**Kick-off: joint motor for the large robot arm**

Our arm builders need an AC servo motor to drive the reducer of a main axis directly. It needs a holding brake and an absolute encoder inside. We plan 12,000 a year.

**Ratings**
- 3.7 kW on a three-phase 200 V amplifier; 23.6 N m at 1,500 rpm, continuous; 66 N m peak; 3,000 rpm top speed. The amplifier gives 23.6 A continuous and 72 A peak.
- With the supply off, the shaft holds 45 N m. A 24 V relay, good for 1.5 A, frees it.
- Position within the turn is absolute, and turns are counted with the arm switched off. The amplifier supplies 5 V, a battery line and an RS-485 pair.
- Shaft load: 1,470 N across, 22.5 mm from the shaft's end, with 490 N along it. Bearing life 20,000 h at 1,500 rpm.

**Fits the arm**
- Flange 180 mm square, pilot 114.3 h7 and 3 mm high, four M12 bolts on a 200 mm circle. The motor must come off a tight pilot without levering.
- Shaft 28 h6, standing 63 mm out, with an 8 mm keyway and an M8 thread in its end.
- The harness ends in a size 22 MIL-DTL-5015 power plug and two size 10 plugs, all on one side.

**Limits**
- 285 mm behind the mounting face; 160 mm from the axis on the connector side; elsewhere inside the flange's square. 24 kg.
- Air to 40 °C, no forced cooling. IP65 with the plugs on. Reducer grease reaches the shaft.

**Shop**
We machine, grind, wind and assemble. Our regular suppliers cover castings of all kinds, forgings, extrusions, sheet metal, stampings, sintered parts, plastics and rubber, springs, wire forms, gears, electronics, heat treatment, plating and paint.

---

**Torque inside a 180 mm square**

3,700 W at 1,500 rpm (157 rad/s) is 23.6 N m. With no gearing inside, the air gap must make all of it. The flange's square limits the diameter, so I start there: a frame 172 mm across with ribs to 176, a stator 160 outside and 106 in the bore, and a rotor 104 over its band. That leaves a 1 mm gap. With a 60 mm stack the shear in the gap is 23.6 / (2π × 0.052² × 0.06) = 23 kPa, a reasonable load for a motor cooled only through its skin.

The first choice is the winding. A distributed winding uses the magnets' flux better; coils on single teeth have a winding factor of only 0.87 with twelve teeth and eight poles. But a distributed coil spans a pole pitch of about 49 mm at mid-slot, and its heads would stand roughly 35 mm off each end. My potted tooth coils need 16 mm in front and 27 behind, connections included. The difference takes the motor from 255 to about 282 mm against a limit of 285, and the longer heads add heat without torque. I choose tooth coils.

I also split the stator into twelve T-shaped segments, so that each tooth is wound in the open. A one-piece ring would need its wire fed through slot mouths of 3.5 mm. The price is twelve joints, which need a firm grip. The segments together are 0.25 mm larger than the frame's 160 mm seat. At 220 °C the aluminium opens by 23e-6 × 200 × 160 = 0.74 mm and drops over them. At 100 °C the fit has lost about 0.15 mm, and the remaining 0.10 holds about 900 N m by estimate.

Each phase has four coils in parallel, of 102 turns of 1.0 mm wire. At 23.6 A a coil carries 5.9 A, or 7.5 A/mm². That heat needs a path, so the whole stator is potted in its frame with filled epoxy. The potting also keeps brake dust off the winding.

The rotor has two rows of eight NdFeB magnets. Twelve teeth and eight poles cog every 15°, so I offset the rows by 7.5°, half of that. At 3,000 rpm a 44 g magnet pulls outward with about 210 N. If the glue did nothing, the 0.5 mm glass band would carry 8 × 210 / 2π = 267 N on 15 mm² per row, or 18 MPa.

**Bearings, and where the brake goes**

The side load acts 62 mm in front of the front bearing's middle. With the brake between rotor and rear bearing, the bearings stand 166.5 mm apart. The rear one takes 1,470 × 62 / 166.5 = 550 N and the front one 2.0 kN. A brake behind the rear bearing would keep its dust away from the rotor, but it would shorten the span to about 118 mm and load the front bearing 11 percent more. I put the brake inside. The rear bearing's hub reaches into the brake's bore, so the two share 16 mm of length.

The front bearing is a 6209. Along the shaft it takes the 490 N and the rear wave washer's 170 N, 660 N in all, so its equivalent load is about 2.4 kN. Its rating is about 33 kN, so it lasts (33 / 2.4)³ × 10⁶ / (60 × 1,500) = 29,000 h. A 6206 there would reach less than 10,000 h, so I use one at the rear alone. The front bearing is fixed: a shaft shoulder and a circlip hold its inner ring, a bracket shoulder and a screwed plate its outer ring. The rear one floats against a wave washer. Both sit in steel sleeves in the aluminium brackets.

The shaft is 42CrMo4. Even counted as a 24 mm round under its keyway, it sees 24 MPa of torsion at 66 N m and 24 MPa of bending at the keyway's end. Combined and tripled for the notch, that makes 144 MPa, against a fatigue strength above 300.

**A brake that works when everything is off**

Nine springs press the armature with about 1,480 N on a lined disc. Two faces at a mean radius of 52 mm and a friction of 0.35 give 2 × 0.35 × 1,480 × 0.052 = 54 N m. To release it, 690 turns at 1.2 A make 830 ampere-turns, or about 560 with the coil at 145 °C. The 0.25 mm gaps take about 390 of them at 1.4 T under the inner pole and 0.58 T under the wider outer one, which together pull about 2 kN. The disc slides on a square hub 64 mm across, because it must pass over the 62 mm rear bearing at assembly.

**Knowing the angle**

A packaged encoder has its own bearings and a coupling, and both can wear or wind up. I use a bare code disc whose hub sits on a 1:10 cone at the shaft's end, under a reflecting head on the encoder board. The head tolerates 0.5 mm of error in its 1.5 mm gap. Over the 200 mm from the fixed bearing, steel and aluminium part by about 11e-6 × 200 × 76 = 0.17 mm when hot. The other 0.33 mm must cover the tolerances of shaft, cone and housings, not yet added up. A ring magnet in the hub lets the board count turns on the battery. A PPS base keeps the board and its cover off the hot bracket.

**Housing and processes**

One long die-cast housing would save joints. But 1.2° of draft over the 60 mm stator seat is 1.3 mm of metal to bore away, just where the shrink fit loads the wall. The frame has the same section all along, so it is extruded 6063 with the tie-bolt holes in its ribs. The front bracket, connector housing, rear bracket and encoder cover carry bosses and pockets; at 12,000 a year they are die-cast in A380 and machined on their seats. Except on the encoder cover, the joint faces are cut after painting, so earth passes between frame, housing and brackets through bare metal.

Laminations run to millions and are stamped, with dimples that lock each stack in the die. End caps and wiring ring are moulded in PPS, and the bus rings are bent from copper wire. Shaft, sleeves, brake body and hubs are turned. Bearings, magnets, FKM shaft seal, receptacles, O-rings, code disc and optical head are bought.

**Leads, assembly and service**

The phase leads lie in a bight behind the potting, so the power receptacle can be soldered 40 mm clear of its pedestal. Brake and encoder leads have slack too.

The teeth are wound, closed into a ring, connected, shrunk into the frame and potted. The front bracket gets its bearing and plate, then the rotor, circlip and seal. The stator goes over the rotor, and four M10 tie bolts pull bracket, frame and connector housing together. The rear bracket arrives with its brake shimmed and wired; 24 V frees the disc while it goes on. Encoder and cover follow.

The encoder is reached through four M4 screws. To reach the brake, the encoder must come off first, and its offset is measured again afterwards.

**Check against the brief**

- Rated and peak torque: to be tested. I estimate 1.0 N m per ampere at 23.6 A and 0.92 at 72 A, which only just gives both. Before release the field must be computed with hot magnets, and the stack lengthened if it falls short.
- 3,000 rpm: to be tested. At 1.0 N m/A the winding makes 314 / √3 = 181 V there, so little of the 200 V is left for torque. How much must be worked out, and the buyer asked what the arm needs there and whether the amplifier weakens the field.
- Continuous duty at 40 °C: to be tested. I estimate 145 °C in the winding, 96 °C at the frame and 75 °C at the board. PET film is good for only about 130 °C, 15 too few, so the slot liners and phase separators are 0.25 mm aramid paper, which costs more but stands 200 °C. The NBR O-rings are near their limit of about 100 °C and must become FKM.
- Bearing life: met for fatigue, 29,000 h against 20,000. The grease's life at that heat is to be tested.
- Holding 45 N m: missed. Run-in linings give 54 N m, but below a friction of 0.29 the target is missed; at 0.2 only 31 N m remain, and the arm could drop. Before release the brake needs a second lined disc, for which there is length to spare, with springs, travel and magnet worked out again.
- Brake supply: 1.2 A with one disc. Whether the magnet for two stays within the relay's 1.5 A must be worked out, and release is to be tested.
- Absolute position and turn count: provided for, to be tested.
- Flange (180 mm, 200 mm circle), pilot (114.3 h7, 3 mm high) and shaft (28 h6, 63 mm out): met. Plugs: the shell sizes match; the buyer must confirm the contact arrangements. Four M6 jacking holes push the motor off its pilot.
- Length: met, 255 mm; a second disc of 2.8 mm, its linings of 4 and a plate of 5.5 keep it under 270. Connector side: met, 143.5 mm of 160 over the dust cap. Elsewhere: met, 178 mm of 180 over the lugs.
- Mass: to be weighed. I estimate 21.5 kg with one disc; the second, with its plate and the longer hub, shaft and housing, takes about 1.2 of the 2.5 kg left.
- IP65: to be tested, with all three plugs on. So is the FKM lip seal against reducer grease.

The model doesn't yet have the second brake disc or the FKM O-rings.

Three weak spots stay open. The winding has no temperature sensor and relies on the amplifier's overload model; unless the buyer finds that enough, it needs one. The frame is only 2.4 mm thick outside the tie bolts, under the scored line, which the extruder must confirm. The brake disc's 0.2 mm of play lets the held shaft rock by about 0.28° each way; I must ask whether the arm allows it.

design.py (build123d, millimetres) builds the pieces and their assembly, and ends with product, the parts list, where each made piece names the folder of its shop programs. Its other words: bodies: what moves as one, the first standing still; joins: how the copies of a body hold; joints: a tree, each at 0 in the pose drawn; after: joints that move first; stops: copies that meet at the end of a range; springs: their two ends; cables: drawn only; order: each copy with the way it comes from, and how far; show: about six seconds of the product at work; stands: false if it is held, hung or bolted down; mounted: what a wall, door or bench holds; part_of: the larger machine; yearly: how many are made in a year; spec: the ratings, loads, sizes and flows of such a product; drives: what moves each axis. Part 1 of 3:

FILE: design.py
"""AC servo motor, 3.7 kW, 200 V, 180 mm flange, with holding brake and absolute encoder.

Round pieces are built about Z, which runs from the shaft end to the encoder; Y is up.
A size that ends in _Z is a depth behind the flange face.
"""
from functools import cache
from math import atan, cos, degrees, pi, radians, sin, sqrt, tan

from build123d import *


# Shop allowances
STOCK = 0.5  # on die-cast faces that are machined
DRAFT, CORE_DRAFT, BLEND = 1.2, 2.5, 0.8
LEAD_IN = 0.5
PRESS, SHRINK = 0.05, 0.09  # on the diameter: steel on steel, and bearing sleeves in warmed aluminium
STATOR_SHRINK = 0.25  # the butted ring of teeth over the frame's bore; the frame goes on at 220 C, and at 100 C it still grips by 0.10, which holds 900 N m and 11 kN
GLUE_GAP, REAM, GATE_STUB = 0.03, 0.2, 0.12
PITCH = {3: 0.5, 4: 0.7, 6: 1.0, 8: 1.25, 10: 1.5}
CLEARANCE = {3: 3.4, 4: 4.5, 6: 6.6, 10: 11}

# Flange: 180 frame, pilot 114.3 h7, four M12 bolts on a 200 circle
FLANGE, FLANGE_T, CORNER_R = 180, 18, 28
PILOT_R, PILOT_H = 114.3 / 2, 3
MOUNT_R, MOUNT_D, MOUNT_CORE_D = 100, 13.5, 12.6
JACK_R, JACK_ANGLE, JACK_M, JACK_CORE_D = 101.75, 53, 6, 4.4
RELIEF_R0, RELIEF_R1, RELIEF_DEPTH = 61.75, 77.5, 0.8
RECESS_R, RECESS_FLOOR_R, RECESS_Z = 51.75, 47.5, 6
BOSS_R, BOSS_FOOT_R, BOSS_Z = 37, 38, 1
RIB_W, RIB_FOOT_W, RIB_ANGLE = 17, 18.5, 30
TIE_R, TIE_ANGLE, TIE_M, TIE_L = 92, 30, 10, 110
POCKET_W, POCKET_Z = 18.5, 11
SKIN, RIM, JACK_BOSS_R, CORED_FROM = 5.5, 2.6, 6, 19  # the flange's back is cored
BOSS_WEB, BOSS_WEB_ANGLE = 3, -70  # the angle is that of the web to the tie pocket's wall
MOUNT_BOSS_R = 12  # solid under the whole of an ISO 7089 M12 washer: 130 MPa at a preload of 40 kN

# Front bearing and seal: 6209, DIN 3760 AS 45 x 62 x 8
SEAL_R, SEAL_W, SEAL_Z = 31, 8, 1.5
SEAL_STOP_R, SEAL_PRESS, LIP_PRESS = 29.5, 0.12, 0.3
LAND_R, LAND_END = 22.48, 11  # just under the bearing's seat, so that the bearing passes without scoring it
FRONT_BORE_R, FRONT_BEARING_R, FRONT_BEARING_W, FRONT_BEARING_Z = 22.5, 42.5, 19, 12
SLEEVE_WALL, SLEEVE_PLAY = 2, 0.025
HUB_R = 49
CLAMP_Z, CLAMP_NIP = FRONT_BEARING_Z + FRONT_BEARING_W, 0.3  # the outer ring stands proud under the plate; the narrowest bearing of ISO 492 in the deepest seat leaves 0.13
HUB_Z, FRONT_SLEEVE_L = CLAMP_Z - CLAMP_NIP, FRONT_BEARING_W - CLAMP_NIP
CLAMP_T, CLAMP_BORE_R, CLAMP_SCREW_R, CLAMP_EAR_R = 2.5, 38, 48.5, 5.5
CLAMP_M, CLAMP_SCREW_L, CLAMP_SCREWS, CLAMP_BOSS_R = 4, 10, 6, 3.7
BACK_RIB_W, BACK_RIBS, HOLLOW_L, HOLLOW_W = 3, 12, 8.5, 11

# Frame and its sealed joints
FRAME_R, FRAME_L, FRAME_BORE_R = 86, 86, 79
FRAME_RIB_TOP, FRAME_RIB_IN, FRAME_RIB_OUT = 88, 36, 54.5
MARK_W, MARK_DEPTH = 0.8, 0.4
FRAME_VOID_D = 11
SPIGOT_L, FRONT_SPIGOT_L, SPIGOT_WALL, JOINT_R, SPIGOT_PLAY, END_PLAY = 6, 5, 3, 83, 0.05, 0.3
CORD, GLAND_DEPTH, GLAND_W, GLAND_EDGE = 1.5, 1.2, 2, 0.2  # O-rings, squeezed between the joint faces, so that nothing slides over them

# Connector housing
HOUSING_Z, HOUSING_L, HOUSING_R = FLANGE_T + FRAME_L, 46, 87
HOUSING_WAIST, HOUSING_WAIST_R = 22, 82.2
LUG_TOP, LUG_IN, LUG_OUT, LUG_R, SHORT_LUG_L = 89, 34.5, 55.5, 2, 12
LUG_ROOT, LUG_KNEE, LUG_WALL, LUG_CORE_D = 65, 76, 3.5, 8.1
PEDESTAL_FOOT_W, PEDESTAL_STEP, PEDESTAL_W, PEDESTAL_TOP, PEDESTAL_L = 47.5, 101, 43, 111.5, 42
PASSAGE_W, PASSAGE_BOSS_R, PASSAGE_DEPTH = 37, 3.3, 34
EARTH_R, EARTH_ANGLE, EARTH_BOSS_R, EARTH_H, EARTH_SPOT_D, EARTH_M, EARTH_SCREW_L = 76, 135, 4.5, 7, 10, 4, 8

# Rear bracket
BRACKET_Z, EAR_T = HOUSING_Z + HOUSING_L, 6.5
BRACKET_R, CUP_R, CUP_END_R, CUP_L = 86, 82.5, 80, 52
EAR_SCREW_L, CUP_WALL = 20, 3.5
BRAKE_SEAT, BRAKE_REGISTER_L, BRAKE_PAD_R, BRAKE_RIB_W, BRACKET_WEB = 46, 6, 6, 4, 48
BRAKE_DOWEL_D, BRAKE_DOWEL_L, BRAKE_DOWEL_OUT, BRAKE_DOWEL_HOLE, BRAKE_DOWEL_ANGLE, DOWEL_BOSS_H = 4, 10, 4, 4.2, 270, 2.5  # clocks the brake
REAR_BORE_R, REAR_BEARING_R, REAR_BEARING_W = 15, 31, 16  # 6206
REAR_HUB_R, REAR_HUB_FACE, REAR_RELIEF_R, SHAFT_HOLE_R = 37, 30, 25, 11
WAVE_R0, WAVE_R1, WAVE_T, WAVE_H, WAVE_SQUEEZE, WAVES = 26, 30.5, 0.6, 2, 0.2, 4
REAR_BEARING_Z = BRACKET_Z + REAR_HUB_FACE
REAR_SLEEVE_L = REAR_BEARING_W + WAVE_H
BASE_SEAT, COVER_JOINT_R, COVER_SPIGOT_L = 60, 44, 5.5
POST_R, POST_D, POST_TOP, POST_ANGLE = 33, 6.5, BASE_SEAT + COVER_SPIGOT_L + END_PLAY, 30
BOARD_DOWEL_D, BOARD_DOWEL_L, BOARD_DOWEL_IN, BOARD_DOWEL_ANGLES = 3, 24, 7.5, (0, 190)  # unevenly spaced, so that the board goes on one way only
PAD_W, PAD_L, PAD_AT, PAD_BORE, PAD_DEPTH, BRAKE_PAD_TOP = 27, 27.5, 14, 18, 23, 99  # the two small pedestals

# Encoder base and cover: the plastic base keeps the motor's heat from board and cover
BASE_Z, BASE_L, BASE_PLAY, BASE_EAR_R, BASE_RIB_W, BASE_HOLE_R, BASE_POST_H = BRACKET_Z + BASE_SEAT, 8, 0.15, 4.6, 2.5, 14, 12
COVER_Z, COVER_L, COVER_R, COVER_WALL = BASE_Z + BASE_L, 37, 48, 3
COVER_SCREW_R, COVER_EAR_R, COVER_EAR_T, COVER_M, COVER_SCREW_L, COVER_PAD_TOP = 58, 5, 6, 4, 20, 60
COVER_ENGAGED = COVER_SCREW_L - COVER_EAR_T - BASE_L

# Stator: twelve teeth, 0.5 mm laminations
TEETH, STATOR_R, BORE_R, STACK_Z, STACK_L, LAMINATION = 12, 80, 53, 38, 60, 0.5
SHEETS = round(STACK_L / LAMINATION)
HALF_PITCH = 180 / TEETH
JOINT_PRESS = (STATOR_SHRINK - SHRINK) * pi / TEETH  # the ring's oversize lies partly on the teeth's backs (0.09) and partly in their twelve joints (0.042 each, which open it by 0.16)
TOOTH_W, SHOE_W, SHOE_X, YOKE_X, SLOT_R = 15, 24, 55, 71, 0.5
TONGUE_R, TONGUE_W, TONGUE_H = 76.75, 3.5, 1.5
STATOR_KEY, STATOR_KEY_L, STATOR_KEY_PLAY, STATOR_KEYWAY_DEPTH = 3, 36, 0.1, 1.7  # clocks the stator while the frame is shrunk on
PEG_HOLE, PEG_D, PEG_L, CAP_PEGS, RING_PEG_R = 2, 1.8, 5, (59, 67), 76.5
DIMPLE_D, DIMPLE_H, TOOTH_DIMPLES = 2, 0.25, [(63, 0), (72, 0)]  # half-sheared; by them the die locks each sheet to the last
LINER_T, LINER_SHOE, LINER_YOKE, LINER_OVER = 0.25, 14.2, 18.4, 2.5
SEPARATOR_R, SEPARATOR_W, SEPARATOR_L = 57.8, 14.8, 84  # between the two phases of a slot
COIL_X0, COIL_KNEE, COIL_X1, COIL_GAP, BED_H, BED_R, BED_BLEND = 55.5, 68.5, 70.5, 0.6, 4, 1.5, 0.4
CHEEK_T, INNER_CHEEK_W, INNER_CHEEK_H, OUTER_CHEEK_W, OUTER_CHEEK_H = 1.5, 26, 11, 33, 15
NOTCH_W, NOTCH_DEPTH, NOTCH_Y = 2, 5, 7
RETAINER_R0, RETAINER_R1, RETAINER_T = 74.5, 78.5, 3
WIRING_Z = STACK_Z + STACK_L + OUTER_CHEEK_H
WIRING_FLOOR, WIRING_H, WIRING_WALL, WIRING_KEY_L = 1.5, 4, 1.3, 3
BUS_D, BUS_GROOVE, BUS_BEND_R, BUS_TAIL, BUS_END, HOOK_LEG = 1.9, 2, 2.5, 5, 2, 2
BUS_Z, HOOK_H = WIRING_Z + WIRING_FLOOR + BUS_D / 2, 2 * BUS_BEND_R + HOOK_LEG
BUS = {"U": (56.5, 64), "V": (61, 74), "W": (65.5, 93), "star": (70, 93)}  # radius, and the angle at which it starts
PHASES = "UVW"
STAR_POINTS = TEETH // len(PHASES)
WIRING_R0, WIRING_R1 = BUS["U"][0] - BUS_GROOVE / 2 - WIRING_WALL, YOKE_X + CHEEK_T + 1
LEAD_D, LEAD_ANGLE, LEAD_BEND_R, LEAD_ROOM = 1.2, 5.5, 3.6, 0.2  # the coils' ends
LEAD_OUT_Z, LEAD_IN_Z = WIRING_Z - NOTCH_DEPTH + 0.8, BUS_Z + HOOK_H - BUS_D / 2 - LEAD_D / 2 + 0.1
POTTING_Z, POTTING_END_Z, POTTING_FRONT_R = 22, 125, 54.6
POWER_LEAD_D, BIGHT_R0, BIGHT_R1, BIGHT_ANGLE, BIGHT_Z, BIGHT_STEP = 3, 56, 76, 26, 131.5, 3.5  # the slack of the power leads

# Rotor: eight poles in two rows
POLES, CORE_R, CORE_SEAT_R, SKEW = 8, 44.5, 25, 7.5
MAGNET_T, MAGNET_EDGE, MAGNET_ANGLE, BAND_T = 7, 2.8, 42, 0.5
POLE_RIB_W, POLE_RIB_H, CORE_HOLE_R, CORE_HOLE_D, CORE_KEY_W, CORE_KEY_H = 2, 1, 34, 8, 6, 2.5
CORE_DIMPLES = 4  # between the holes
BALANCE_R, BALANCE_T, BALANCE_HUB_R, BALANCE_L = 41.5, 3, 30, 5

# Shaft: 28 h6 end with a DIN 6885 keyway 8 x 4
SHAFT_OUT, SHAFT_R, SHAFT_FILLET = 63, 14, 1.5
COLLAR_R, COLLAR_OUT, LAND_OUT = 18.5, 9, 7
KEYWAY_W, KEYWAY_DEPTH, KEYWAY_ANGLE = 8, 4, 180
KEYWAY_L, END_M, END_THREAD = 45, 8, 19
SHOULDER_R, NECK_R, HUB_SEAT_R, TAIL_R, ENCODER_SEAT_R = 28, 21, 17.5, 10, 5
BEARING_PRESS, CENTRE_MOUTH = 0.004, 0.7
FRONT_CLIP, HUB_CLIP = (21.25, 1.75, 4.7), (16.5, 1.5, 3.9)  # DIN 471 45 and 35: groove radius, thickness, width
CLIP_PLAY = 0.1
NECK_Z = STACK_Z + STACK_L + BALANCE_L
TAIL_Z, ENCODER_HUB_Z, SHAFT_END_Z = REAR_BEARING_Z + REAR_BEARING_W, 212, 220
TAPER, TAPER_GAP = 1 / 10, 0.5  # the encoder hub seats on a cone without play, clear of the shoulder
TAIL_END_Z = ENCODER_HUB_Z - TAPER_GAP
HUB_PIN_D, HUB_PIN_L, HUB_PIN_IN, HUB_PIN_R, HUB_PIN_HOLE, HUB_PIN_DEPTH = 2, 8, 4.5, 7.5, 2.05, 4  # in line with the core's key, and so with the poles

# Brake: spring-applied, released by 24 V
BRAKE_R, BRAKE_BORE_R, BRAKE_L, BRAKE_GAP, BRAKE_PLAY, BRAKE_EDGE = 73, 39, 32, 0.25, 0.04, 1
GROOVE_R0, GROOVE_R1, GROOVE_DEPTH, POTTING_SUNK, BRAKE_LEAD_HOLE, LEAD_HOLE_AT = 47, 58, 24, 1, 5, 21
BRAKE_CIRCLE_R, BRAKE_M, BRAKE_SCREW_L, BRAKE_MOUNT_L = 65.5, 6, 30, 16
SEAL_WASHER = (6.7 / 2, 11 / 2, 1)  # under each mounting screw: bore radius, outer radius, thickness
SPACER_ANGLE, SPACER_HOLE, SPACER_PLAY, SPACER_EDGE = 45, 11, 0.08, 0.2
SPRING_ANGLES = [SPACER_ANGLE + 30 * k for k in range(12) if k % 4]
SPRING_D, SPRING_WIRE, SPRING_COILS, SPRING_FREE, SPRING_POCKET_D, SPRING_POCKET = 10, 1.8, 7, 28.2, 10.5, 22
ARMATURE_T, PLATE_T, PLATE_BORE_R = 7.5, 5.5, BRAKE_BORE_R
DISC_R, DISC_T = 59.5, 2.8  # off the shaft, the spacers keep it within 1.2 of the middle
LINING_R0, LINING_R1, LINING_T, BOND = 45, 59, 2, 0.05  # bonded between flat platens
SHIM = (6 / 2, 12 / 2, 0.25)  # DIN 988 under each spacer, chosen from 0.1 to 0.4 to set the gap: bore radius, outer radius, thickness
SQUARE, SQUARE_PLAY, SQUARE_CORNER_R, SQUARE_LEAD = 64, 0.2, 3, 1.5  # wide enough for the disc to pass over the rear bearing
BRAKE_HUB_R, BRAKE_HUB_L, BRAKE_HUB_Z, BRAKE_HUB_NOSE = 38, 26, 138, 6
KEY_W, KEY_H, KEY_L, KEY_DEPTH, HUB_KEYWAY_R = 10, 8, 22, 5, 20.8  # DIN 6885 A 10 x 8
BRAKE_Z = BRACKET_Z + BRAKE_SEAT - BRAKE_L
ARMATURE_Z = BRAKE_Z - BRAKE_GAP - ARMATURE_T
DISC_Z = ARMATURE_Z - LINING_T - BOND - DISC_T
PLATE_Z = DISC_Z - BOND - LINING_T - PLATE_T
SPACER_L = BRAKE_Z - PLATE_Z - PLATE_T - SHIM[2]

# Encoder
ENCODER_HUB_R, ENCODER_HUB_L, DISC_FLANGE_R, CODE_DISC_AT, HUB_WEB = 9, 14, 13, 9, 2.7
CODE_DISC_R, CODE_DISC_T, ENCODER_M, ENCODER_SCREW_L = 22, 1, 4, 12
TURN_MAGNET_R, TURN_MAGNET_BORE_R, TURN_MAGNET_T = 7, 4, 3
BOARD_Z, BOARD_R, BOARD_T, BOARD_HOLE, BOARD_SCREW_L = COVER_Z + BASE_POST_H, 38, 1.6, 3.2, 25
BOARD_ENGAGED, BOARD_DOWEL_HOLE = BOARD_SCREW_L - (BOARD_Z + BOARD_T - BRACKET_Z - POST_TOP), 3.05
HEAD_W, HEAD_Y0, HEAD_Y1, HEAD_GAP = 14, 15, 30, 1.5  # a reflecting head, which reads within 0.5 of its place and of this gap
HEAD_PEG_D, HEAD_PEG_HOLE, HEAD_PEGS = 2, 2.1, [(-4.5, 19), (4.5, 19)]
HEADER_Y, HEADER_WAYS, HEADER_PITCH, HEADER_W, HEADER_H, HEADER_WALL, PLUG_H = -24, 7, 2, 4.5, 6, 0.5, 6.8  # JST PH

# Receptacles to MIL-DTL-5015: flange, its thickness, hole pitch, barrel, its height, rear body, its length
POWER_SHELL = (41.3, 2.5, 31.75, 34.9, 19, 31.75, 8)  # size 22, thread 1 3/8-18 UNEF
SMALL_SHELL = (25.4, 2, 18.26, 15.9, 14, 15, 6)  # size 10, thread 5/8-24 UNEF, with a commercial insert of finer contacts
GASKET_T, GASKET_FREE, CUP_H, SHELL_M, POWER_SCREW_L, SMALL_SCREW_L = 0.8, 1, 3, 3, 10, 8
SPRING_WASHER = (3.1 / 2, 5.6 / 2, 1)  # DIN 7980, captive under the power receptacle's screws: bore radius, outer radius, thickness
POWER_ENGAGED, SMALL_ENGAGED = POWER_SCREW_L - SPRING_WASHER[2] - POWER_SHELL[1] - GASKET_T, SMALL_SCREW_L - SMALL_SHELL[1] - GASKET_T
POWER_PINS = {"U": (-5.5, 5.5), "V": (5.5, 5.5), "W": (5.5, -5.5), "earth": (-5.5, -5.5)}
BRAKE_PINS = [(0, -1.5), (0, 1.5)]
ENCODER_PINS = [(-3.6, 0), (-1.8, -3.1), (-1.8, 3.1), (0, 0), (1.8, -3.1), (1.8, 3.1), (3.6, 0)]
BRAKE_LOOP_R, BRAKE_LOOP_ANGLE, ENCODER_LOOP_R = 75.8, 25, 36  # the slack of their leads
CAP_R, CAP_SHOULDER, CAP_CROWN, CAP_H, CAP_EDGE_R, CAP_PIP_R = 18.6, 23.5, 26, 28.7, 8, 4
LABEL_W, LABEL_Z, LABEL_L, LABEL_T = 20, 50, 38, 0.15


# ---------------------------------------------------------------- sketches, holes and patterns

def polar(radius, angle):
    return radius * cos(radians(angle)), radius * sin(radians(angle))


def slope(height, angle=DRAFT):
    """How far a drafted wall leans over its height."""
    return height * tan(radians(angle))


def outline(*corners, plane=Plane.XY):
    """A sketch through corners (u, v); a third number rounds that corner."""
    with BuildSketch(plane) as sketch:
        points = [corner[:2] for corner in corners]
        turn = sum(a[0] * b[1] - a[1] * b[0] for a, b in zip(points, points[1:] + points[:1]))
        Polygon(*(points if turn > 0 else points[::-1]), align=None)
        for u, v, radius in (corner for corner in corners if len(corner) == 3):
            fillet(sketch.vertices().sort_by_distance((u, v, 0))[0], radius)
    return sketch.sketch


def section(*corners):
    """Half a section through the axis, from corners (radius, z)."""
    return outline(*corners, plane=Plane.XZ)


def disc(radius):
    with BuildSketch() as sketch:
        Circle(radius)
    return sketch.sketch


def annulus(inner, outer, z=0):
    with BuildSketch(Plane.XY.offset(z)) as sketch:
        Circle(outer)
        Circle(inner, mode=Mode.SUBTRACT)
    return sketch.sketch


def bush(inner, outer, length, edge=LEAD_IN):
    """The section of a ring with all four edges chamfered."""
    return section((inner + edge, 0), (outer - edge, 0), (outer, edge), (outer, length - edge),
                   (outer - edge, length), (inner + edge, length), (inner, length - edge), (inner, edge))


def gland(radius, z, way):
    """Corners of a register's mouth at z: the O-ring's rebate, and the spigot's lead-in; way points into the bore."""
    return [(radius + GLAND_W + GLAND_EDGE, z), (radius + GLAND_W, z + way * GLAND_EDGE), (radius + GLAND_W, z + way * GLAND_DEPTH),
            (radius + GLAND_EDGE, z + way * GLAND_DEPTH), (radius, z + way * (GLAND_DEPTH + GLAND_EDGE))]


def around(radius, count, start, z=0, forward=False):
    """Places on a bolt circle; their Z points rearward, or forward."""
    return [Rot(Z=start + 360 * k / count) * Pos(radius, 0, z) * Rot(X=180 * forward) for k in range(count)]


def on_top(height, z):
    """A place on a connector pad, with its Z pointing up."""
    return Pos(0, height, z) * Rot(X=-90)


def shell_holes(shell):
    return [Pos(x * shell[2] / 2, y * shell[2] / 2) for x in (-1, 1) for y in (-1, 1)]


def tap_depths(size, engaged):
    """Depth of thread and of the drilled core for a screw that enters so far."""
    return engaged + 1.5 * PITCH[size], engaged + 3.5 * PITCH[size]


def tap_drill(size):
    return round(size - PITCH[size] + 0.001, 1)


@cache
def tapped(size, engaged, mouth=0.3):
    """A blind tapped hole, mouth at the origin, going down."""
    thread, drilled = tap_depths(size, engaged)
    r, core = size / 2, tap_drill(size) / 2
    with BuildPart() as hole:
        revolve(section((0, 0), (r + mouth, 0), (r, -mouth), (r, -thread), (core, -thread), (core, -drilled),
                        (0, -drilled - core / tan(radians(59)))), Axis.Z)
    return hole.part


@cache
def drilled(diameter, depth, mouth=0.3):
    """A plain hole with a chamfered mouth at the origin, going down."""
    r = diameter / 2
    with BuildPart() as hole:
        revolve(section((0, 0), (r + mouth, 0), (r, -mouth), (r, -depth), (0, -depth)), Axis.Z)
    return hole.part


@cache
def blind(diameter, depth, core=None, mouth=0.3):
    """A blind hole that ends in the drill's point, mouth at the origin, going down; if it is reamed, its core is drilled 1 deeper."""
    r, tip_r, floor = diameter / 2, (core or diameter) / 2, -depth - bool(core)
    with BuildPart() as hole:
        revolve(section((0, 0), (r + mouth, 0), (r, -mouth), (r, -depth), *[(tip_r, -depth), (tip_r, floor)] * bool(core), (0, floor - tip_r / tan(radians(59)))), Axis.Z)
    return hole.part


def board_dowels(z):
    return [Pos(*polar(POST_R, angle), z) for angle in BOARD_DOWEL_ANGLES]


def lug(side, z):
    """The outline of a lug that meets a frame rib; side 1 is the one with the tie bolt."""
    corners = [(LUG_ROOT, LUG_IN), (LUG_TOP, LUG_IN, LUG_R), (LUG_TOP, LUG_OUT, LUG_R), (LUG_KNEE, LUG_OUT, 2 * LUG_R), (LUG_ROOT, LUG_OUT - LUG_KNEE + LUG_ROOT)]
    return outline(*[(x, side * y, *rounded) for x, y, *rounded in corners], plane=Plane.XY.offset(z))


def drafted(sketch, height, angle=DRAFT):
    """Narrows away from its sketch, upward or downward."""
    with BuildPart() as prism:
        extrude(sketch, amount=height, dir=(0, 0, 1))
        draft(prism.faces().filter_by(Axis.Z, reverse=True), Plane((0, 0, sketch.face().center().Z), z_dir=(0, 0, height)), angle)
    return prism.part


# ---------------------------------------------------------------- housings

def pin(diameter, length, angle=2):
    """A drafted boss or core pin that stands on the origin."""
    with BuildPart() as part:
        Cone(diameter / 2, diameter / 2 - slope(length, angle), length, align=(Align.CENTER, Align.CENTER, Align.MIN))
    return part.part


def dished(sketch, depth, radius=1, angle=CORE_DRAFT):
    """A cored pocket with a rounded floor."""
    with BuildPart() as pocket:
        add(drafted(sketch, depth, angle))
        fillet(pocket.faces().sort_by(Axis.Z)[-1 if depth > 0 else 0].edges(), radius)
    return pocket.part


def roots(part, low=-STOCK, high=FLANGE):
    """The edges, between two heights, along which a part's last feature meets the rest."""
    return part.edges(Select.NEW).filter_by_position(Axis.Z, low + 0.01, high - 0.01)


def recess():
    """The hollow inside the pilot, round the seal boss and its three ribs."""
    with BuildPart() as hollow:
        revolve(section((0, -PILOT_H), (RECESS_R, -PILOT_H), (RECESS_FLOOR_R, RECESS_Z), (BOSS_FOOT_R, RECESS_Z), (BOSS_R, BOSS_Z), (0, BOSS_Z)), Axis.Z)
        for angle in range(RIB_ANGLE, 360, 120):
            extrude(outline((-RIB_W / 2, BOSS_Z), (RIB_W / 2, BOSS_Z), (RIB_FOOT_W / 2, RECESS_Z), (-RIB_FOOT_W / 2, RECESS_Z), plane=Plane.YZ.rotated((0, 0, angle))),
                    amount=PILOT_R, mode=Mode.SUBTRACT)
        fillet(hollow.edges().filter_by_position(Axis.Z, BOSS_Z - 0.1, RECESS_Z + 0.1), 1.2)
    return hollow.part


def back_hollow():
    """The hollow between the bearing hub and the frame's register, with its ribs"""
    back, hub_end, mouth_r, top = FLANGE_T + STOCK, CLAMP_Z + STOCK, JOINT_R - 0.3, FLANGE_T - FRONT_SPIGOT_L - 1
    foot = BACK_RIB_W / 2 + slope(top - SKIN, CORE_DRAFT)
    with BuildPart() as hollow:
        revolve(section((HUB_R, hub_end), (HUB_R + slope(hub_end - SKIN, 3), SKIN), (mouth_r - slope(back - SKIN, 2), SKIN), (mouth_r + slope(hub_end - back, 2), hub_end)), Axis.Z)
        for angle in range(180 // BACK_RIBS, 360, 360 // BACK_RIBS):
            extrude(outline((-foot, SKIN), (-BACK_RIB_W / 2, top), (BACK_RIB_W / 2, top), (foot, SKIN), plane=Plane.YZ.rotated((0, 0, angle))), amount=FLANGE / 2, mode=Mode.SUBTRACT)
        fillet(hollow.edges().filter_by(lambda edge: edge.bounding_box().max.Z < top + 0.1), BLEND)
    return hollow.part


def tie_pocket():
    """The pocket for a tie bolt's head, open to the flange's edge."""
    x, y = polar(TIE_R, TIE_ANGLE)
    with BuildSketch(Plane.XY.offset(-STOCK)) as mouth:
        with Locations((x + POCKET_W / 2, y)):
            SlotCenterToCenter(POCKET_W, POCKET_W)
    return dished(mouth.sketch, POCKET_Z + STOCK, 0.7)


def pocket_wall():
    """The wall behind a tie pocket, where it bulges into the hollow back"""
    with BuildPart() as wall:
        with Locations(*around(TIE_R, 1, TIE_ANGLE, SKIN - 1)):
            add(pin(POCKET_W + 2 * RIM + 1, FLANGE_T - FRONT_SPIGOT_L + 1 - SKIN))
        Cylinder(JOINT_R + 1, 2 * FLANGE_T, mode=Mode.INTERSECT)
    return wall.part


def corner_coring():
    """The pockets in the back of one corner of the flange; its two bosses stay tied to ring and rim"""
    back, inside, (x, y) = FLANGE_T + STOCK, FLANGE - 2 * RIM, polar(TIE_R, TIE_ANGLE)
    with BuildSketch() as pockets:
        RectangleRounded(inside, inside, CORNER_R - RIM)
        with Locations((CORED_FROM, CORED_FROM)):
            Rectangle(FLANGE, FLANGE, align=(Align.MIN, Align.MIN), mode=Mode.INTERSECT)
        Circle(FRAME_R + STOCK, mode=Mode.SUBTRACT)
        with Locations((x + POCKET_W / 2, y)):
            SlotCenterToCenter(POCKET_W, POCKET_W + 2 * RIM, mode=Mode.SUBTRACT)
        with Locations(polar(MOUNT_R, 45)):
            Circle(MOUNT_BOSS_R, mode=Mode.SUBTRACT)
            Rectangle(2 * (MOUNT_BOSS_R + RIM), BOSS_WEB, rotation=45, mode=Mode.SUBTRACT)
            Rectangle(MOUNT_BOSS_R + RIM, BOSS_WEB, rotation=BOSS_WEB_ANGLE, align=(Align.MIN, Align.CENTER), mode=Mode.SUBTRACT)
        with Locations(polar(JACK_R, JACK_ANGLE)):
            Circle(JACK_BOSS_R, mode=Mode.SUBTRACT)
            Rectangle(BOSS_WEB, 2 * JACK_BOSS_R, align=(Align.CENTER, Align.MIN), mode=Mode.SUBTRACT)
        for rounding in (-1.3, 1.3):
            offset(amount=rounding)
    with BuildPart() as coring:
        for pocket in pockets.faces():
            add(dished(pocket.moved(Pos(Z=back)), SKIN - back, 0.6, 2))
    return coring.part


@cache
def front_bracket_casting():
    """As it leaves the die, which parts at the back of the flange."""
    back, hub_end = FLANGE_T + STOCK, CLAMP_Z + STOCK
    seat_r, seat_z, seal_r, seal_z = FRONT_BEARING_R + SLEEVE_WALL - 0.3, FRONT_BEARING_Z + STOCK, SEAL_R - STOCK, SEAL_Z + SEAL_W - STOCK
    with BuildPart() as part:
        with BuildSketch(Plane.XY.offset(back)):
            RectangleRounded(FLANGE, FLANGE, CORNER_R)
        extrude(amount=-back - STOCK, taper=DRAFT)
        # Pilot and relief ring
        revolve(section((0, -PILOT_H), (PILOT_R + STOCK, -PILOT_H), (PILOT_R + 2 * STOCK, -STOCK, STOCK), (RELIEF_R0 - 1, -STOCK), (RELIEF_R0 - 1, 0), (0, 0)), Axis.Z)
        revolve(section((RELIEF_R0 - STOCK, -STOCK), (RELIEF_R0 + RELIEF_DEPTH, RELIEF_DEPTH, 1), (RELIEF_R1 - RELIEF_DEPTH, RELIEF_DEPTH, 1),
                        (RELIEF_R1 + STOCK, -STOCK)), Axis.Z, mode=Mode.SUBTRACT)
        # Hollow back, bearing hub with its screw bosses, and ribs
        revolve(section((0, SKIN), (HUB_R + 2, SKIN), (HUB_R + 2, hub_end), (0, hub_end)), Axis.Z)
        add(back_hollow(), mode=Mode.SUBTRACT)
        with Locations(*around(CLAMP_SCREW_R, CLAMP_SCREWS, 0, SKIN)):
            add(pin(2 * (CLAMP_BOSS_R + slope(hub_end - SKIN)), hub_end - SKIN, DRAFT))
        fillet(roots(part, high=hub_end), BLEND)
        add(recess(), mode=Mode.SUBTRACT)
        with PolarLocations(0, 4):
            add(pocket_wall())
        with PolarLocations(0, 4):
            add(corner_coring(), mode=Mode.SUBTRACT)
        # Cored bores, and the hollows behind the three ribs
        revolve(section((0, 0), (seal_r, 0), (seal_r - slope(SEAL_W, CORE_DRAFT), seal_z, BLEND), (SEAL_STOP_R - STOCK, seal_z), (SEAL_STOP_R - 1.5 * STOCK, seat_z),
                        (seat_r - slope(FRONT_BEARING_W, 1.5), seat_z, STOCK), (seat_r, hub_end), (0, hub_end)), Axis.Z, mode=Mode.SUBTRACT)
        with BuildSketch(Plane.XY.offset(seat_z), mode=Mode.PRIVATE) as hollow:
            with Locations((FRONT_BEARING_R + STOCK, 0)):
                RectangleRounded(HOLLOW_L, HOLLOW_W, 2, align=(Align.MAX, Align.CENTER))
        with PolarLocations(0, 3, RIB_ANGLE):
            add(dished(hollow.sketch, SKIN - seat_z), mode=Mode.SUBTRACT)
        for radius, angle, diameter in ((MOUNT_R, 45, MOUNT_CORE_D), (JACK_R, JACK_ANGLE, JACK_CORE_D)):
            with Locations(*around(radius, 4, angle, -STOCK)):
                add(pin(diameter, back + STOCK, 1.5), mode=Mode.SUBTRACT)
        with PolarLocations(0, 4):
            add(tie_pocket(), mode=Mode.SUBTRACT)
    return part.part


def make_front_bracket():
    floor, seat_r, seal_end = FLANGE_T - FRONT_SPIGOT_L - END_PLAY, FRONT_BEARING_R + SLEEVE_WALL, SEAL_Z + SEAL_W
    with BuildPart() as part:
        add(front_bracket_casting())
        # Flange face and pilot
        revolve(section((FLANGE, 0), (PILOT_R, 0), (PILOT_R, LEAD_IN - PILOT_H), (PILOT_R - LEAD_IN, -PILOT_H), (FLANGE, -PILOT_H)), Axis.Z, mode=Mode.SUBTRACT)
        # Back face, register for the frame, and hub face
        revolve(section((FLANGE, FLANGE_T), *gland(JOINT_R, FLANGE_T, -1), (JOINT_R, floor), (RELIEF_R1, floor), (RELIEF_R1, HUB_Z), (0, HUB_Z), (0, CLAMP_Z + 1),
                        (FLANGE, CLAMP_Z + 1)), Axis.Z, mode=Mode.SUBTRACT)
        # Seats of the seal and the bearing sleeve
        revolve(section((0, BOSS_Z), (SEAL_R + LEAD_IN, BOSS_Z), (SEAL_R, BOSS_Z + LEAD_IN), (SEAL_R, seal_end), (SEAL_STOP_R, seal_end),
                        (SEAL_STOP_R, FRONT_BEARING_Z), (seat_r, FRONT_BEARING_Z), (seat_r, HUB_Z - LEAD_IN), (seat_r + LEAD_IN, HUB_Z), (0, HUB_Z)),
                Axis.Z, mode=Mode.SUBTRACT)
        with Locations(*around(MOUNT_R, 4, 45, forward=True)):
            add(drilled(MOUNT_D, FLANGE_T), mode=Mode.SUBTRACT)
        with Locations(*around(JACK_R, 4, JACK_ANGLE, forward=True)):
            add(drilled(JACK_M, FLANGE_T), mode=Mode.SUBTRACT)
        with Locations(*around(TIE_R, 4, TIE_ANGLE, FLANGE_T)):
            add(drilled(CLEARANCE[TIE_M], FLANGE_T - POCKET_Z), mode=Mode.SUBTRACT)
        with Locations(*around(CLAMP_SCREW_R, CLAMP_SCREWS, 0, HUB_Z)):
            add(tapped(CLAMP_M, CLAMP_SCREW_L - CLAMP_T), mode=Mode.SUBTRACT)
    return part.part


@cache
def frame_profile():
    """The extruded section: a tube with eight hollow ribs, four of them scored over their tie bolts."""
    x, y = polar(TIE_R, TIE_ANGLE)
    root = FRAME_BORE_R - 15
    plain = outline((root, -FRAME_RIB_IN), (FRAME_RIB_TOP, -FRAME_RIB_IN, 0.6), (FRAME_RIB_TOP, -FRAME_RIB_OUT, 0.6), (root, -FRAME_RIB_OUT))
    scored = outline((root, FRAME_RIB_IN), (FRAME_RIB_TOP, FRAME_RIB_IN, 0.6), (FRAME_RIB_TOP, y - MARK_W / 2), (FRAME_RIB_TOP - MARK_DEPTH, y),
                     (FRAME_RIB_TOP, y + MARK_W / 2), (FRAME_RIB_TOP, FRAME_RIB_OUT, 0.6), (root, FRAME_RIB_OUT))
    with BuildSketch() as profile:
        Circle(FRAME_R)
        with PolarLocations(0, 4):
            add([plain, scored])
        fillet([v for v in profile.vertices() if abs(Vector(v).length - FRAME_R) < 0.01 and min(abs(v.X), abs(v.Y)) > 1], 1)
        Circle(FRAME_BORE_R, mode=Mode.SUBTRACT)
        with PolarLocations(STATOR_R, 1, HALF_PITCH):  # the stator's keyway
            RectangleRounded(2 * STATOR_KEYWAY_DEPTH, STATOR_KEY + STATOR_KEY_PLAY, 0.2, mode=Mode.SUBTRACT)
        with PolarLocations(TIE_R, 4, TIE_ANGLE):
            Circle(CLEARANCE[TIE_M] / 2, mode=Mode.SUBTRACT)
        with PolarLocations(TIE_R, 4, -TIE_ANGLE):
            Circle(FRAME_VOID_D / 2, mode=Mode.SUBTRACT)
    return profile.sketch


def make_frame():
    end, spigot_r, stop = FRAME_L + SPIGOT_L, JOINT_R - SPIGOT_PLAY, STACK_Z - FLANGE_T
    with BuildPart() as part:
        extrude(frame_profile().moved(Pos(Z=-FRONT_SPIGOT_L)), amount=FRONT_SPIGOT_L + end)
        # A spigot at each end, and the stator's seat with its shoulder
        for face, tip, lead in ((0, -FRONT_SPIGOT_L, LEAD_IN), (FRAME_L, end, -LEAD_IN)):
            revolve(section((FLANGE, face), (spigot_r, face), (spigot_r, tip + lead), (spigot_r - LEAD_IN, tip), (FLANGE, tip)), Axis.Z, mode=Mode.SUBTRACT)
        revolve(section((0, stop), (STATOR_R, stop), (STATOR_R, end - LEAD_IN), (STATOR_R + LEAD_IN, end), (0, end)), Axis.Z, mode=Mode.SUBTRACT)
    return part.part


def housing_bore():
    with BuildPart() as bore:
        revolve(section((0, -STOCK), (JOINT_R - 0.3, -STOCK), (HOUSING_WAIST_R, HOUSING_WAIST), (JOINT_R - 0.15, HOUSING_L + STOCK), (0, HOUSING_L + STOCK)), Axis.Z)
    return bore.part


def pedestal_core(above=3):
    """The lead passage through the pedestal, which keeps clear of the four screw bosses"""
    wide, boss_r = PASSAGE_W + 2 * slope(above), PASSAGE_BOSS_R - slope(above)
    with BuildSketch() as mouth:
        Rectangle(wide, wide)
        with Locations(*[Pos(hole.position * (1 + 5 / POWER_SHELL[2] * 2)) for hole in shell_holes(POWER_SHELL)]):
            RectangleRounded(2 * (boss_r + 5), 2 * (boss_r + 5), boss_r, mode=Mode.SUBTRACT)
        fillet([v for v in mouth.vertices() if max(abs(v.X), abs(v.Y)) > wide / 2 - 0.01], 1.2 + slope(above))
    return drafted(mouth.sketch, -PASSAGE_DEPTH - above).moved(on_top(PEDESTAL_TOP + above, PEDESTAL_L / 2))


@cache
def housing_casting():
    """As it leaves the die, which parts at its front face; a slide cores the pedestal."""
    length, top = HOUSING_L + 2 * STOCK, PEDESTAL_TOP + STOCK + slope(PEDESTAL_L)
    half = [(PEDESTAL_FOOT_W / 2, HOUSING_WAIST_R - 4), (PEDESTAL_FOOT_W / 2, PEDESTAL_STEP), (PEDESTAL_W / 2, PEDESTAL_STEP, 0.6), (PEDESTAL_W / 2, top)]
    with BuildPart() as part:
        with BuildSketch(Plane.XY.offset(-STOCK)):
            Circle(HOUSING_R)
        extrude(amount=length, taper=1)
        with PolarLocations(0, 4):
            add([drafted(lug(1, -STOCK), length, 1), drafted(lug(-1, -STOCK), SHORT_LUG_L + STOCK)])
        fillet(roots(part, high=length - STOCK), BLEND)
        add(drafted(outline(*half, *[(-x, *rest) for x, *rest in half[::-1]], plane=Plane.XY.offset(-STOCK)), PEDESTAL_L + STOCK, 1))
        fillet(roots(part), BLEND)
        # Bore, earth boss and cored holes
        add(housing_bore(), mode=Mode.SUBTRACT)
        boss = outline((EARTH_R - EARTH_BOSS_R, -EARTH_BOSS_R, 4), (JOINT_R + 1, -EARTH_BOSS_R), (JOINT_R + 1, EARTH_BOSS_R), (EARTH_R - EARTH_BOSS_R, EARTH_BOSS_R, 4),
                       plane=Plane.XY.offset(HOUSING_WAIST).rotated((0, 0, EARTH_ANGLE)))
        add(drafted(boss, EARTH_H + STOCK, CORE_DRAFT))
        with Locations(*around(TIE_R, 4, TIE_ANGLE, -STOCK), *around(TIE_R, 4, TIE_ANGLE, HOUSING_L + STOCK, forward=True)):
            add(pin(LUG_CORE_D, length / 2, 1.3), mode=Mode.SUBTRACT)
        with Locations(*around(TIE_R, 4, -TIE_ANGLE, SHORT_LUG_L)):
            add(dished(disc(LUG_CORE_D / 2), LUG_WALL - SHORT_LUG_L), mode=Mode.SUBTRACT)
        add(pedestal_core(), mode=Mode.SUBTRACT)
    return part.part


def pad_cuts(shell, engaged):
    """What the mill takes from a pedestal: its top, and four blind tapped holes."""
    with BuildPart() as cuts:
        Box(2 * shell[0], 2 * shell[0], 5, align=(Align.CENTER, Align.CENTER, Align.MIN))
        with Locations(*shell_holes(shell)):
            add(tapped(SHELL_M, engaged))
    return cuts.part


def make_connector_housing():
    depth = SPIGOT_L + END_PLAY
    with BuildPart() as part:
        add(housing_casting())
        # Both joint faces with their registers
        revolve(section((0, -1), (FLANGE, -1), (FLANGE, 0), *gland(JOINT_R, 0, 1), (JOINT_R, depth), (0, depth)), Axis.Z, mode=Mode.SUBTRACT)
        revolve(section((0, HOUSING_L + 1), (FLANGE, HOUSING_L + 1), (FLANGE, HOUSING_L), *gland(JOINT_R, HOUSING_L, -1), (JOINT_R, HOUSING_L - depth),
                        (0, HOUSING_L - depth)), Axis.Z, mode=Mode.SUBTRACT)
        with Locations(on_top(PEDESTAL_TOP, PEDESTAL_L / 2)):
            add(pad_cuts(POWER_SHELL, POWER_ENGAGED), mode=Mode.SUBTRACT)
        with Locations(*around(TIE_R, 4, TIE_ANGLE, forward=True)):
            add(tapped(TIE_M, POCKET_Z + TIE_L - HOUSING_Z), mode=Mode.SUBTRACT)
            add(drilled(tap_drill(TIE_M), HOUSING_L), mode=Mode.SUBTRACT)
        with Locations(*around(TIE_R, 4, TIE_ANGLE, HOUSING_L)):
            add(tapped(TIE_M, EAR_SCREW_L - EAR_T), mode=Mode.SUBTRACT)
        # The earth screw's hole and its bare spot face
        with Locations(*around(EARTH_R, 1, EARTH_ANGLE, HOUSING_WAIST + EARTH_H)):
            Cylinder(EARTH_SPOT_D / 2, 2 * STOCK, align=(Align.CENTER, Align.CENTER, Align.MIN), mode=Mode.SUBTRACT)
            add(drilled(EARTH_M, EARTH_H), mode=Mode.SUBTRACT)
    return part.part


def small_pedestal(top, foot):
    """A drafted block for a small receptacle, with stock on its top"""
    high = top + 0.3 + slope(PAD_L, 1)
    return drafted(outline((-PAD_W / 2, foot), (PAD_W / 2, foot), (PAD_W / 2, high), (-PAD_W / 2, high), plane=Plane.XY.offset(-STOCK)), PAD_L + STOCK, 1)


def small_core(top, above=3):
    """The lead passage through a small pedestal"""
    return pin(PAD_BORE + 2 * slope(above), PAD_DEPTH + above, DRAFT).moved(on_top(top + above, PAD_AT) * Rot(X=180))

@cache
def rear_bracket_casting():
    """As it leaves the die, which parts at the joint face; a slide cores the pedestal."""
    tip, hub, seat = -SPIGOT_L - STOCK, REAR_HUB_FACE - STOCK, BASE_SEAT + STOCK
    ledge, floor = BRAKE_SEAT - STOCK, REAR_HUB_FACE + REAR_SLEEVE_L - STOCK
    sleeve_r, rim = REAR_BEARING_R + SLEEVE_WALL - STOCK, BASE_SEAT + COVER_SPIGOT_L + STOCK
    spigot_in = COVER_JOINT_R - SPIGOT_WALL
    with BuildPart() as part:
        revolve(section((0, tip), (JOINT_R + STOCK, tip), (JOINT_R + 2 * STOCK, -STOCK, STOCK), (BRACKET_R, -STOCK), (BRACKET_R - slope(EAR_T, 2), EAR_T, 1),
                        (CUP_R, EAR_T, 1), (CUP_END_R, CUP_L, 5), (COVER_R + 0.5, CUP_L, 1), (COVER_R, seat), (COVER_JOINT_R + 2 * STOCK, seat, STOCK),
                        (COVER_JOINT_R + STOCK, rim), (spigot_in, rim), (spigot_in - 0.6, CUP_L, 1.5), (0, CUP_L)), Axis.Z)
        with PolarLocations(0, 4):
            add(drafted(lug(1, -STOCK), EAR_T + STOCK, 2))
        add(small_pedestal(BRAKE_PAD_TOP, BRAKE_R))
        with Locations(*around(COVER_SCREW_R, 4, 45, CUP_L - 1)):
            add(pin(2 * COVER_EAR_R - 0.2, seat - CUP_L + 1))
        with Locations(*around(POST_R, 3, POST_ANGLE, CUP_L - 1), *board_dowels(CUP_L - 1)):
            add(pin(POST_D + 2 * slope(POST_TOP - CUP_L, 2), POST_TOP + STOCK - CUP_L + 1))
        with Locations(*around(BRAKE_CIRCLE_R, 1, BRAKE_DOWEL_ANGLE, CUP_L - 1)):
            add(pin(2 * BRAKE_DOWEL_D, DOWEL_BOSS_H + 1, 8))
        fillet(roots(part), BLEND)
        # The brake's room, the bearing hub and its cored seat
        revolve(section((0, tip), (JOINT_R - SPIGOT_WALL, tip), (CUP_END_R - CUP_WALL, BRACKET_WEB, 2), (REAR_HUB_R + 0.8, BRACKET_WEB, 1.5),
                        (REAR_HUB_R, hub), (sleeve_r, hub), (sleeve_r - slope(REAR_SLEEVE_L, 1.5), floor, BLEND), (REAR_RELIEF_R, floor), (REAR_RELIEF_R - 1, floor + 1.5, BLEND),
                        (SHAFT_HOLE_R - STOCK, floor + 1.5), (SHAFT_HOLE_R - 1.5 * STOCK, CUP_L), (0, CUP_L)), Axis.Z, mode=Mode.SUBTRACT)
        # Four pads carry the brake, a fifth takes its dowel, and eight ribs centre it
        with Locations(*around(BRAKE_CIRCLE_R, 4, TIE_ANGLE, BRACKET_WEB + 1, forward=True), *around(BRAKE_CIRCLE_R, 1, BRAKE_DOWEL_ANGLE, BRACKET_WEB + 1, forward=True)):
            add(pin(2 * BRAKE_PAD_R + 1, BRACKET_WEB + 1 - ledge, 8))
        fillet(roots(part), BLEND)
        guide = outline((BRAKE_R - 2 * STOCK, -BRAKE_RIB_W / 2, 1.5), (CUP_END_R - 1, -BRAKE_RIB_W / 2), (CUP_END_R - 1, BRAKE_RIB_W / 2), (BRAKE_R - 2 * STOCK, BRAKE_RIB_W / 2, 1.5),
                        plane=Plane.XY.offset(BRACKET_WEB + 0.5))
        with PolarLocations(0, 8, 22.5):
            add(drafted(guide, BRAKE_SEAT - BRAKE_REGISTER_L - BRACKET_WEB, CORE_DRAFT))
        fillet(roots(part), BLEND)
        add(small_core(BRAKE_PAD_TOP), mode=Mode.SUBTRACT)
    return part.part


def make_rear_bracket():
    spigot_r, cover_r = JOINT_R - SPIGOT_PLAY, COVER_JOINT_R - SPIGOT_PLAY
    seat_r, floor, rim = REAR_BEARING_R + SLEEVE_WALL, REAR_HUB_FACE + REAR_SLEEVE_L, BASE_SEAT + COVER_SPIGOT_L
    register = BRAKE_SEAT - BRAKE_REGISTER_L
    with BuildPart() as part:
        add(rear_bracket_casting())
        # Joint face and spigot
        revolve(section((FLANGE, 0), (spigot_r, 0), (spigot_r, LEAD_IN - SPIGOT_L), (spigot_r - LEAD_IN, -SPIGOT_L), (0, -SPIGOT_L), (0, -SPIGOT_L - 1),
                        (FLANGE, -SPIGOT_L - 1)), Axis.Z, mode=Mode.SUBTRACT)
        # Register for the brake, hub face, sleeve seat and shaft hole
        revolve(section((BRAKE_R + 1, 0), (BRAKE_R + 1, register + 0.5), (BRAKE_R, register + 1.5), (BRAKE_R, BRAKE_SEAT), (COVER_R, BRAKE_SEAT), (COVER_R, REAR_HUB_FACE), (seat_r + LEAD_IN, REAR_HUB_FACE),
                        (seat_r, REAR_HUB_FACE + LEAD_IN), (seat_r, floor), (SHAFT_HOLE_R, floor), (SHAFT_HOLE_R, CUP_L), (0, CUP_L), (0, 0)), Axis.Z, mode=Mode.SUBTRACT)
        # Seat and spigot for the encoder's base, and the tops of the posts
        revolve(section((BRACKET_R, BASE_SEAT), (cover_r, BASE_SEAT), (cover_r, rim - LEAD_IN), (cover_r - LEAD_IN, rim), (BOARD_R + 1, rim), (BOARD_R + 1, POST_TOP),
                        (0, POST_TOP), (0, POST_TOP + 1), (BRACKET_R, POST_TOP + 1)), Axis.Z, mode=Mode.SUBTRACT)
        with Locations(*around(TIE_R, 4, TIE_ANGLE, forward=True)):
            add(drilled(CLEARANCE[TIE_M], EAR_T), mode=Mode.SUBTRACT)
        with Locations(*around(BRAKE_CIRCLE_R, 4, TIE_ANGLE, CUP_L)):
            add(drilled(CLEARANCE[BRAKE_M], CUP_L - BRAKE_SEAT), mode=Mode.SUBTRACT)
        with Locations(*around(COVER_SCREW_R, 4, 45, BASE_SEAT)):
            add(tapped(COVER_M, COVER_ENGAGED), mode=Mode.SUBTRACT)
        with Locations(*around(POST_R, 3, POST_ANGLE, POST_TOP)):
            add(tapped(SHELL_M, BOARD_ENGAGED), mode=Mode.SUBTRACT)
        with Locations(*board_dowels(POST_TOP)):
            add(blind(BOARD_DOWEL_D, BOARD_DOWEL_IN, BOARD_DOWEL_D - REAM), mode=Mode.SUBTRACT)
        with Locations(*around(BRAKE_CIRCLE_R, 1, BRAKE_DOWEL_ANGLE, BRAKE_SEAT, forward=True)):
            add(blind(BRAKE_DOWEL_HOLE, BRAKE_DOWEL_OUT + END_PLAY), mode=Mode.SUBTRACT)
        with Locations(on_top(BRAKE_PAD_TOP, PAD_AT)):
            add(pad_cuts(SMALL_SHELL, SMALL_ENGAGED), mode=Mode.SUBTRACT)
    return part.part


def make_encoder_base():
    """A ring with a floor, between rear bracket and cover; the board stands on its three posts"""
    floor, top, register, spigot = POST_TOP - BASE_SEAT, BASE_L + COVER_SPIGOT_L, COVER_JOINT_R + BASE_PLAY, COVER_JOINT_R - BASE_PLAY
    post_h, inside = BASE_L + BASE_POST_H - floor, COVER_JOINT_R - SPIGOT_WALL + 0.5
    with BuildPart() as part:
        revolve(section((COVER_R + slope(BASE_L, 1), 0), *gland(register, 0, 1), (register - slope(floor, 0.6), floor, 0.25), (BASE_HOLE_R, floor), (BASE_HOLE_R + 0.1, BASE_L),
                        (inside, BASE_L, BLEND), (inside + slope(COVER_SPIGOT_L), top), (spigot - LEAD_IN, top), (spigot - slope(COVER_SPIGOT_L, 0.6), top - LEAD_IN),
                        (spigot, BASE_L), (COVER_R, BASE_L)), Axis.Z)
        with BuildSketch(mode=Mode.PRIVATE) as ear:
            with PolarLocations(COVER_SCREW_R, 1, 45):
                Circle(BASE_EAR_R)
                Rectangle(COVER_SCREW_R - COVER_R + 1, BASE_RIB_W, align=(Align.MAX, Align.CENTER))
        with PolarLocations(0, 4):
            add(drafted(ear.sketch, BASE_L, 1))
        with Locations(*around(POST_R, 3, POST_ANGLE, BASE_L - 1)):
            add(pin(POST_D + 2 * slope(BASE_POST_H), BASE_POST_H + 1, DRAFT))
        fillet(roots(part, 0), BLEND)
        for places, hole, length in ((around(COVER_SCREW_R, 4, 45, BASE_L), CLEARANCE[COVER_M], BASE_L), (board_dowels(BASE_L), CLEARANCE[BOARD_DOWEL_D], BASE_L - floor),
                                     (around(POST_R, 3, POST_ANGLE, BASE_L + BASE_POST_H), CLEARANCE[SHELL_M], post_h)):
            with Locations(*[place * Rot(X=180) for place in places]):
                add(pin(hole + 2 * slope(length, 0.6), length, 0.6), mode=Mode.SUBTRACT)
    return part.part


@cache
def cover_casting():
    """As it leaves the die, which parts at its rim; a slide cores the pedestal"""
    mouth_r, inside = COVER_JOINT_R - STOCK, COVER_L - COVER_WALL
    with BuildPart() as part:
        revolve(section((0, -STOCK), (COVER_R, -STOCK), (COVER_R - slope(COVER_L, 1.5), COVER_L, 3), (0, COVER_L)), Axis.Z)
        with BuildSketch(Plane.XY.offset(-STOCK), mode=Mode.PRIVATE) as ear:
            with PolarLocations((COVER_JOINT_R + COVER_SCREW_R) / 2, 1, 45):
                SlotCenterToCenter(COVER_SCREW_R - COVER_JOINT_R, 2 * COVER_EAR_R)
        with PolarLocations(0, 4):
            add(drafted(ear.sketch, COVER_EAR_T + STOCK, CORE_DRAFT))
        fillet(roots(part), BLEND)
        add(small_pedestal(COVER_PAD_TOP, BOARD_R))
        fillet(roots(part), BLEND)
        revolve(section((0, -STOCK), (mouth_r, -STOCK), (mouth_r - slope(inside, 1.5), inside, 2), (0, inside)), Axis.Z, mode=Mode.SUBTRACT)
        add(small_core(COVER_PAD_TOP), mode=Mode.SUBTRACT)
    return part.part


def make_encoder_cover():
    depth = COVER_SPIGOT_L + END_PLAY
    with BuildPart() as part:
        add(cover_casting())
        revolve(section((0, -1), (FLANGE, -1), (FLANGE, 0), *gland(COVER_JOINT_R, 0, 1), (COVER_JOINT_R, depth), (0, depth)), Axis.Z, mode=Mode.SUBTRACT)
        with Locations(*around(COVER_SCREW_R, 4, 45, forward=True)):
            add(drilled(CLEARANCE[COVER_M], COVER_EAR_T), mode=Mode.SUBTRACT)
        with Locations(on_top(COVER_PAD_TOP, PAD_AT)):
            add(pad_cuts(SMALL_SHELL, SMALL_ENGAGED), mode=Mode.SUBTRACT)
    return part.part


def sleeve(bore_r, length):
    with BuildPart() as part:
        revolve(bush(bore_r + SLEEVE_PLAY, bore_r + SLEEVE_WALL + SHRINK / 2, length), Axis.Z)
    return part.part


def make_front_sleeve():
    return sleeve(FRONT_BEARING_R, FRONT_SLEEVE_L)


def make_rear_sleeve():
    return sleeve(REAR_BEARING_R, REAR_SLEEVE_L)


def make_clamp_plate():
    with BuildPart() as part:
        with BuildSketch() as plate:
            Circle(CLAMP_SCREW_R)
            with PolarLocations(CLAMP_SCREW_R, CLAMP_SCREWS):
                Circle(CLAMP_EAR_R)
            fillet([v for v in plate.vertices() if abs(Vector(v).length - CLAMP_SCREW_R) < 0.01], 3)
            Circle(CLAMP_BORE_R, mode=Mode.SUBTRACT)
            with PolarLocations(CLAMP_SCREW_R, CLAMP_SCREWS):
                Circle(CLEARANCE[CLAMP_M] / 2, mode=Mode.SUBTRACT)
        extrude(amount=CLAMP_T)
    return part.part


# ---------------------------------------------------------------- stator

def dimpled(outline_face, dimples, last):
    """A lamination with a peg above and a pit below each dimple; in the last sheet of a stack the die pierces them instead."""
    with BuildPart() as part:
        extrude(outline_face, amount=LAMINATION, dir=(0, 0, 1))
        with Locations(*dimples):
            if last:
                Hole(DIMPLE_D / 2)
            else:
                Cylinder(DIMPLE_D / 2, LAMINATION + DIMPLE_H, align=(Align.CENTER, Align.CENTER, Align.MIN))
                Cylinder(DIMPLE_D / 2, DIMPLE_H, align=(Align.CENTER, Align.CENTER, Align.MIN), mode=Mode.SUBTRACT)
    return part.part


def tooth_outline():
    """A T-shaped segment along X, with a tongue on one side of its yoke and a groove on the other."""
    def joint(side):
        marks = [(TONGUE_R - TONGUE_W / 2, 0), (TONGUE_R, TONGUE_H), (TONGUE_R + TONGUE_W / 2, 0), (back, 0)]
        return [Vector(x, y + side * JOINT_PRESS / 2).rotate(Axis.Z, side * HALF_PITCH) for x, y in marks]

    back, toe = STATOR_R + SHRINK / 2, sqrt(BORE_R ** 2 - (SHOE_W / 2) ** 2)
    heel = YOKE_X * tan(radians(HALF_PITCH)) + JOINT_PRESS / 2 / cos(radians(HALF_PITCH))
    with BuildSketch() as segment:
        with BuildLine():
            for side in (1, -1):
                Polyline((toe, side * SHOE_W / 2), (SHOE_X, side * SHOE_W / 2), (SHOE_X, side * TOOTH_W / 2), (YOKE_X, side * TOOTH_W / 2),
                         (YOKE_X, side * heel), *joint(side))
            ThreePointArc((toe, SHOE_W / 2), (BORE_R, 0), (toe, -SHOE_W / 2))
            ThreePointArc(joint(1)[-1], (back, 0), joint(-1)[-1])
        make_face()
        fillet([v for v in segment.vertices() if abs(abs(v.Y) - TOOTH_W / 2) < 0.01], SLOT_R)
        with Locations((STATOR_R, 0)):
            Rectangle(STATOR_KEY, STATOR_KEY + STATOR_KEY_PLAY, mode=Mode.SUBTRACT)
        with Locations(*[(x, 0) for x in (*CAP_PEGS, RING_PEG_R)]):
            Circle(PEG_HOLE / 2, mode=Mode.SUBTRACT)
    return segment.sketch


def make_tooth_lamination():
    return dimpled(tooth_outline(), TOOTH_DIMPLES, last=False)


def make_tooth_end_lamination():
    return dimpled(tooth_outline(), TOOTH_DIMPLES, last=True)


def make_slot_liner():
    """A channel of insulating paper that lines one flank of a tooth, and laps over both end caps."""
    flank, t = TOOTH_W / 2, LINER_T
    with BuildPart() as part:
        extrude(outline((SHOE_X, LINER_SHOE), (SHOE_X, flank, SLOT_R), (YOKE_X, flank, SLOT_R), (YOKE_X, LINER_YOKE), (YOKE_X - t, LINER_YOKE),
                        (YOKE_X - t, flank + t, SLOT_R - t), (SHOE_X + t, flank + t, SLOT_R - t), (SHOE_X + t, LINER_SHOE), plane=Plane.XY.offset(-LINER_OVER)),
                amount=STACK_L + 2 * LINER_OVER)
    return part.part


def make_phase_separator():
    """A strip of the same paper, taped to one flank of a coil, where it faces the next phase."""
    with BuildPart() as part:
        Box(SEPARATOR_W, SEPARATOR_L, LINER_T, align=(Align.MIN, Align.CENTER, Align.MIN))
    return part.part


SEPARATOR = Rot(Z=HALF_PITCH) * Pos(SEPARATOR_R, -COIL_GAP * cos(radians(HALF_PITCH)), STACK_L / 2) * Rot(X=-90)  # on its tooth


def peg(length=PEG_L):
    with BuildPart() as part:
        revolve(section((0, 0), (PEG_D / 2, 0), (PEG_D / 2 - 0.05, 0.4 - length), (PEG_D / 2 - 0.4, -length), (0, -length)), Axis.Z)
    return part.part
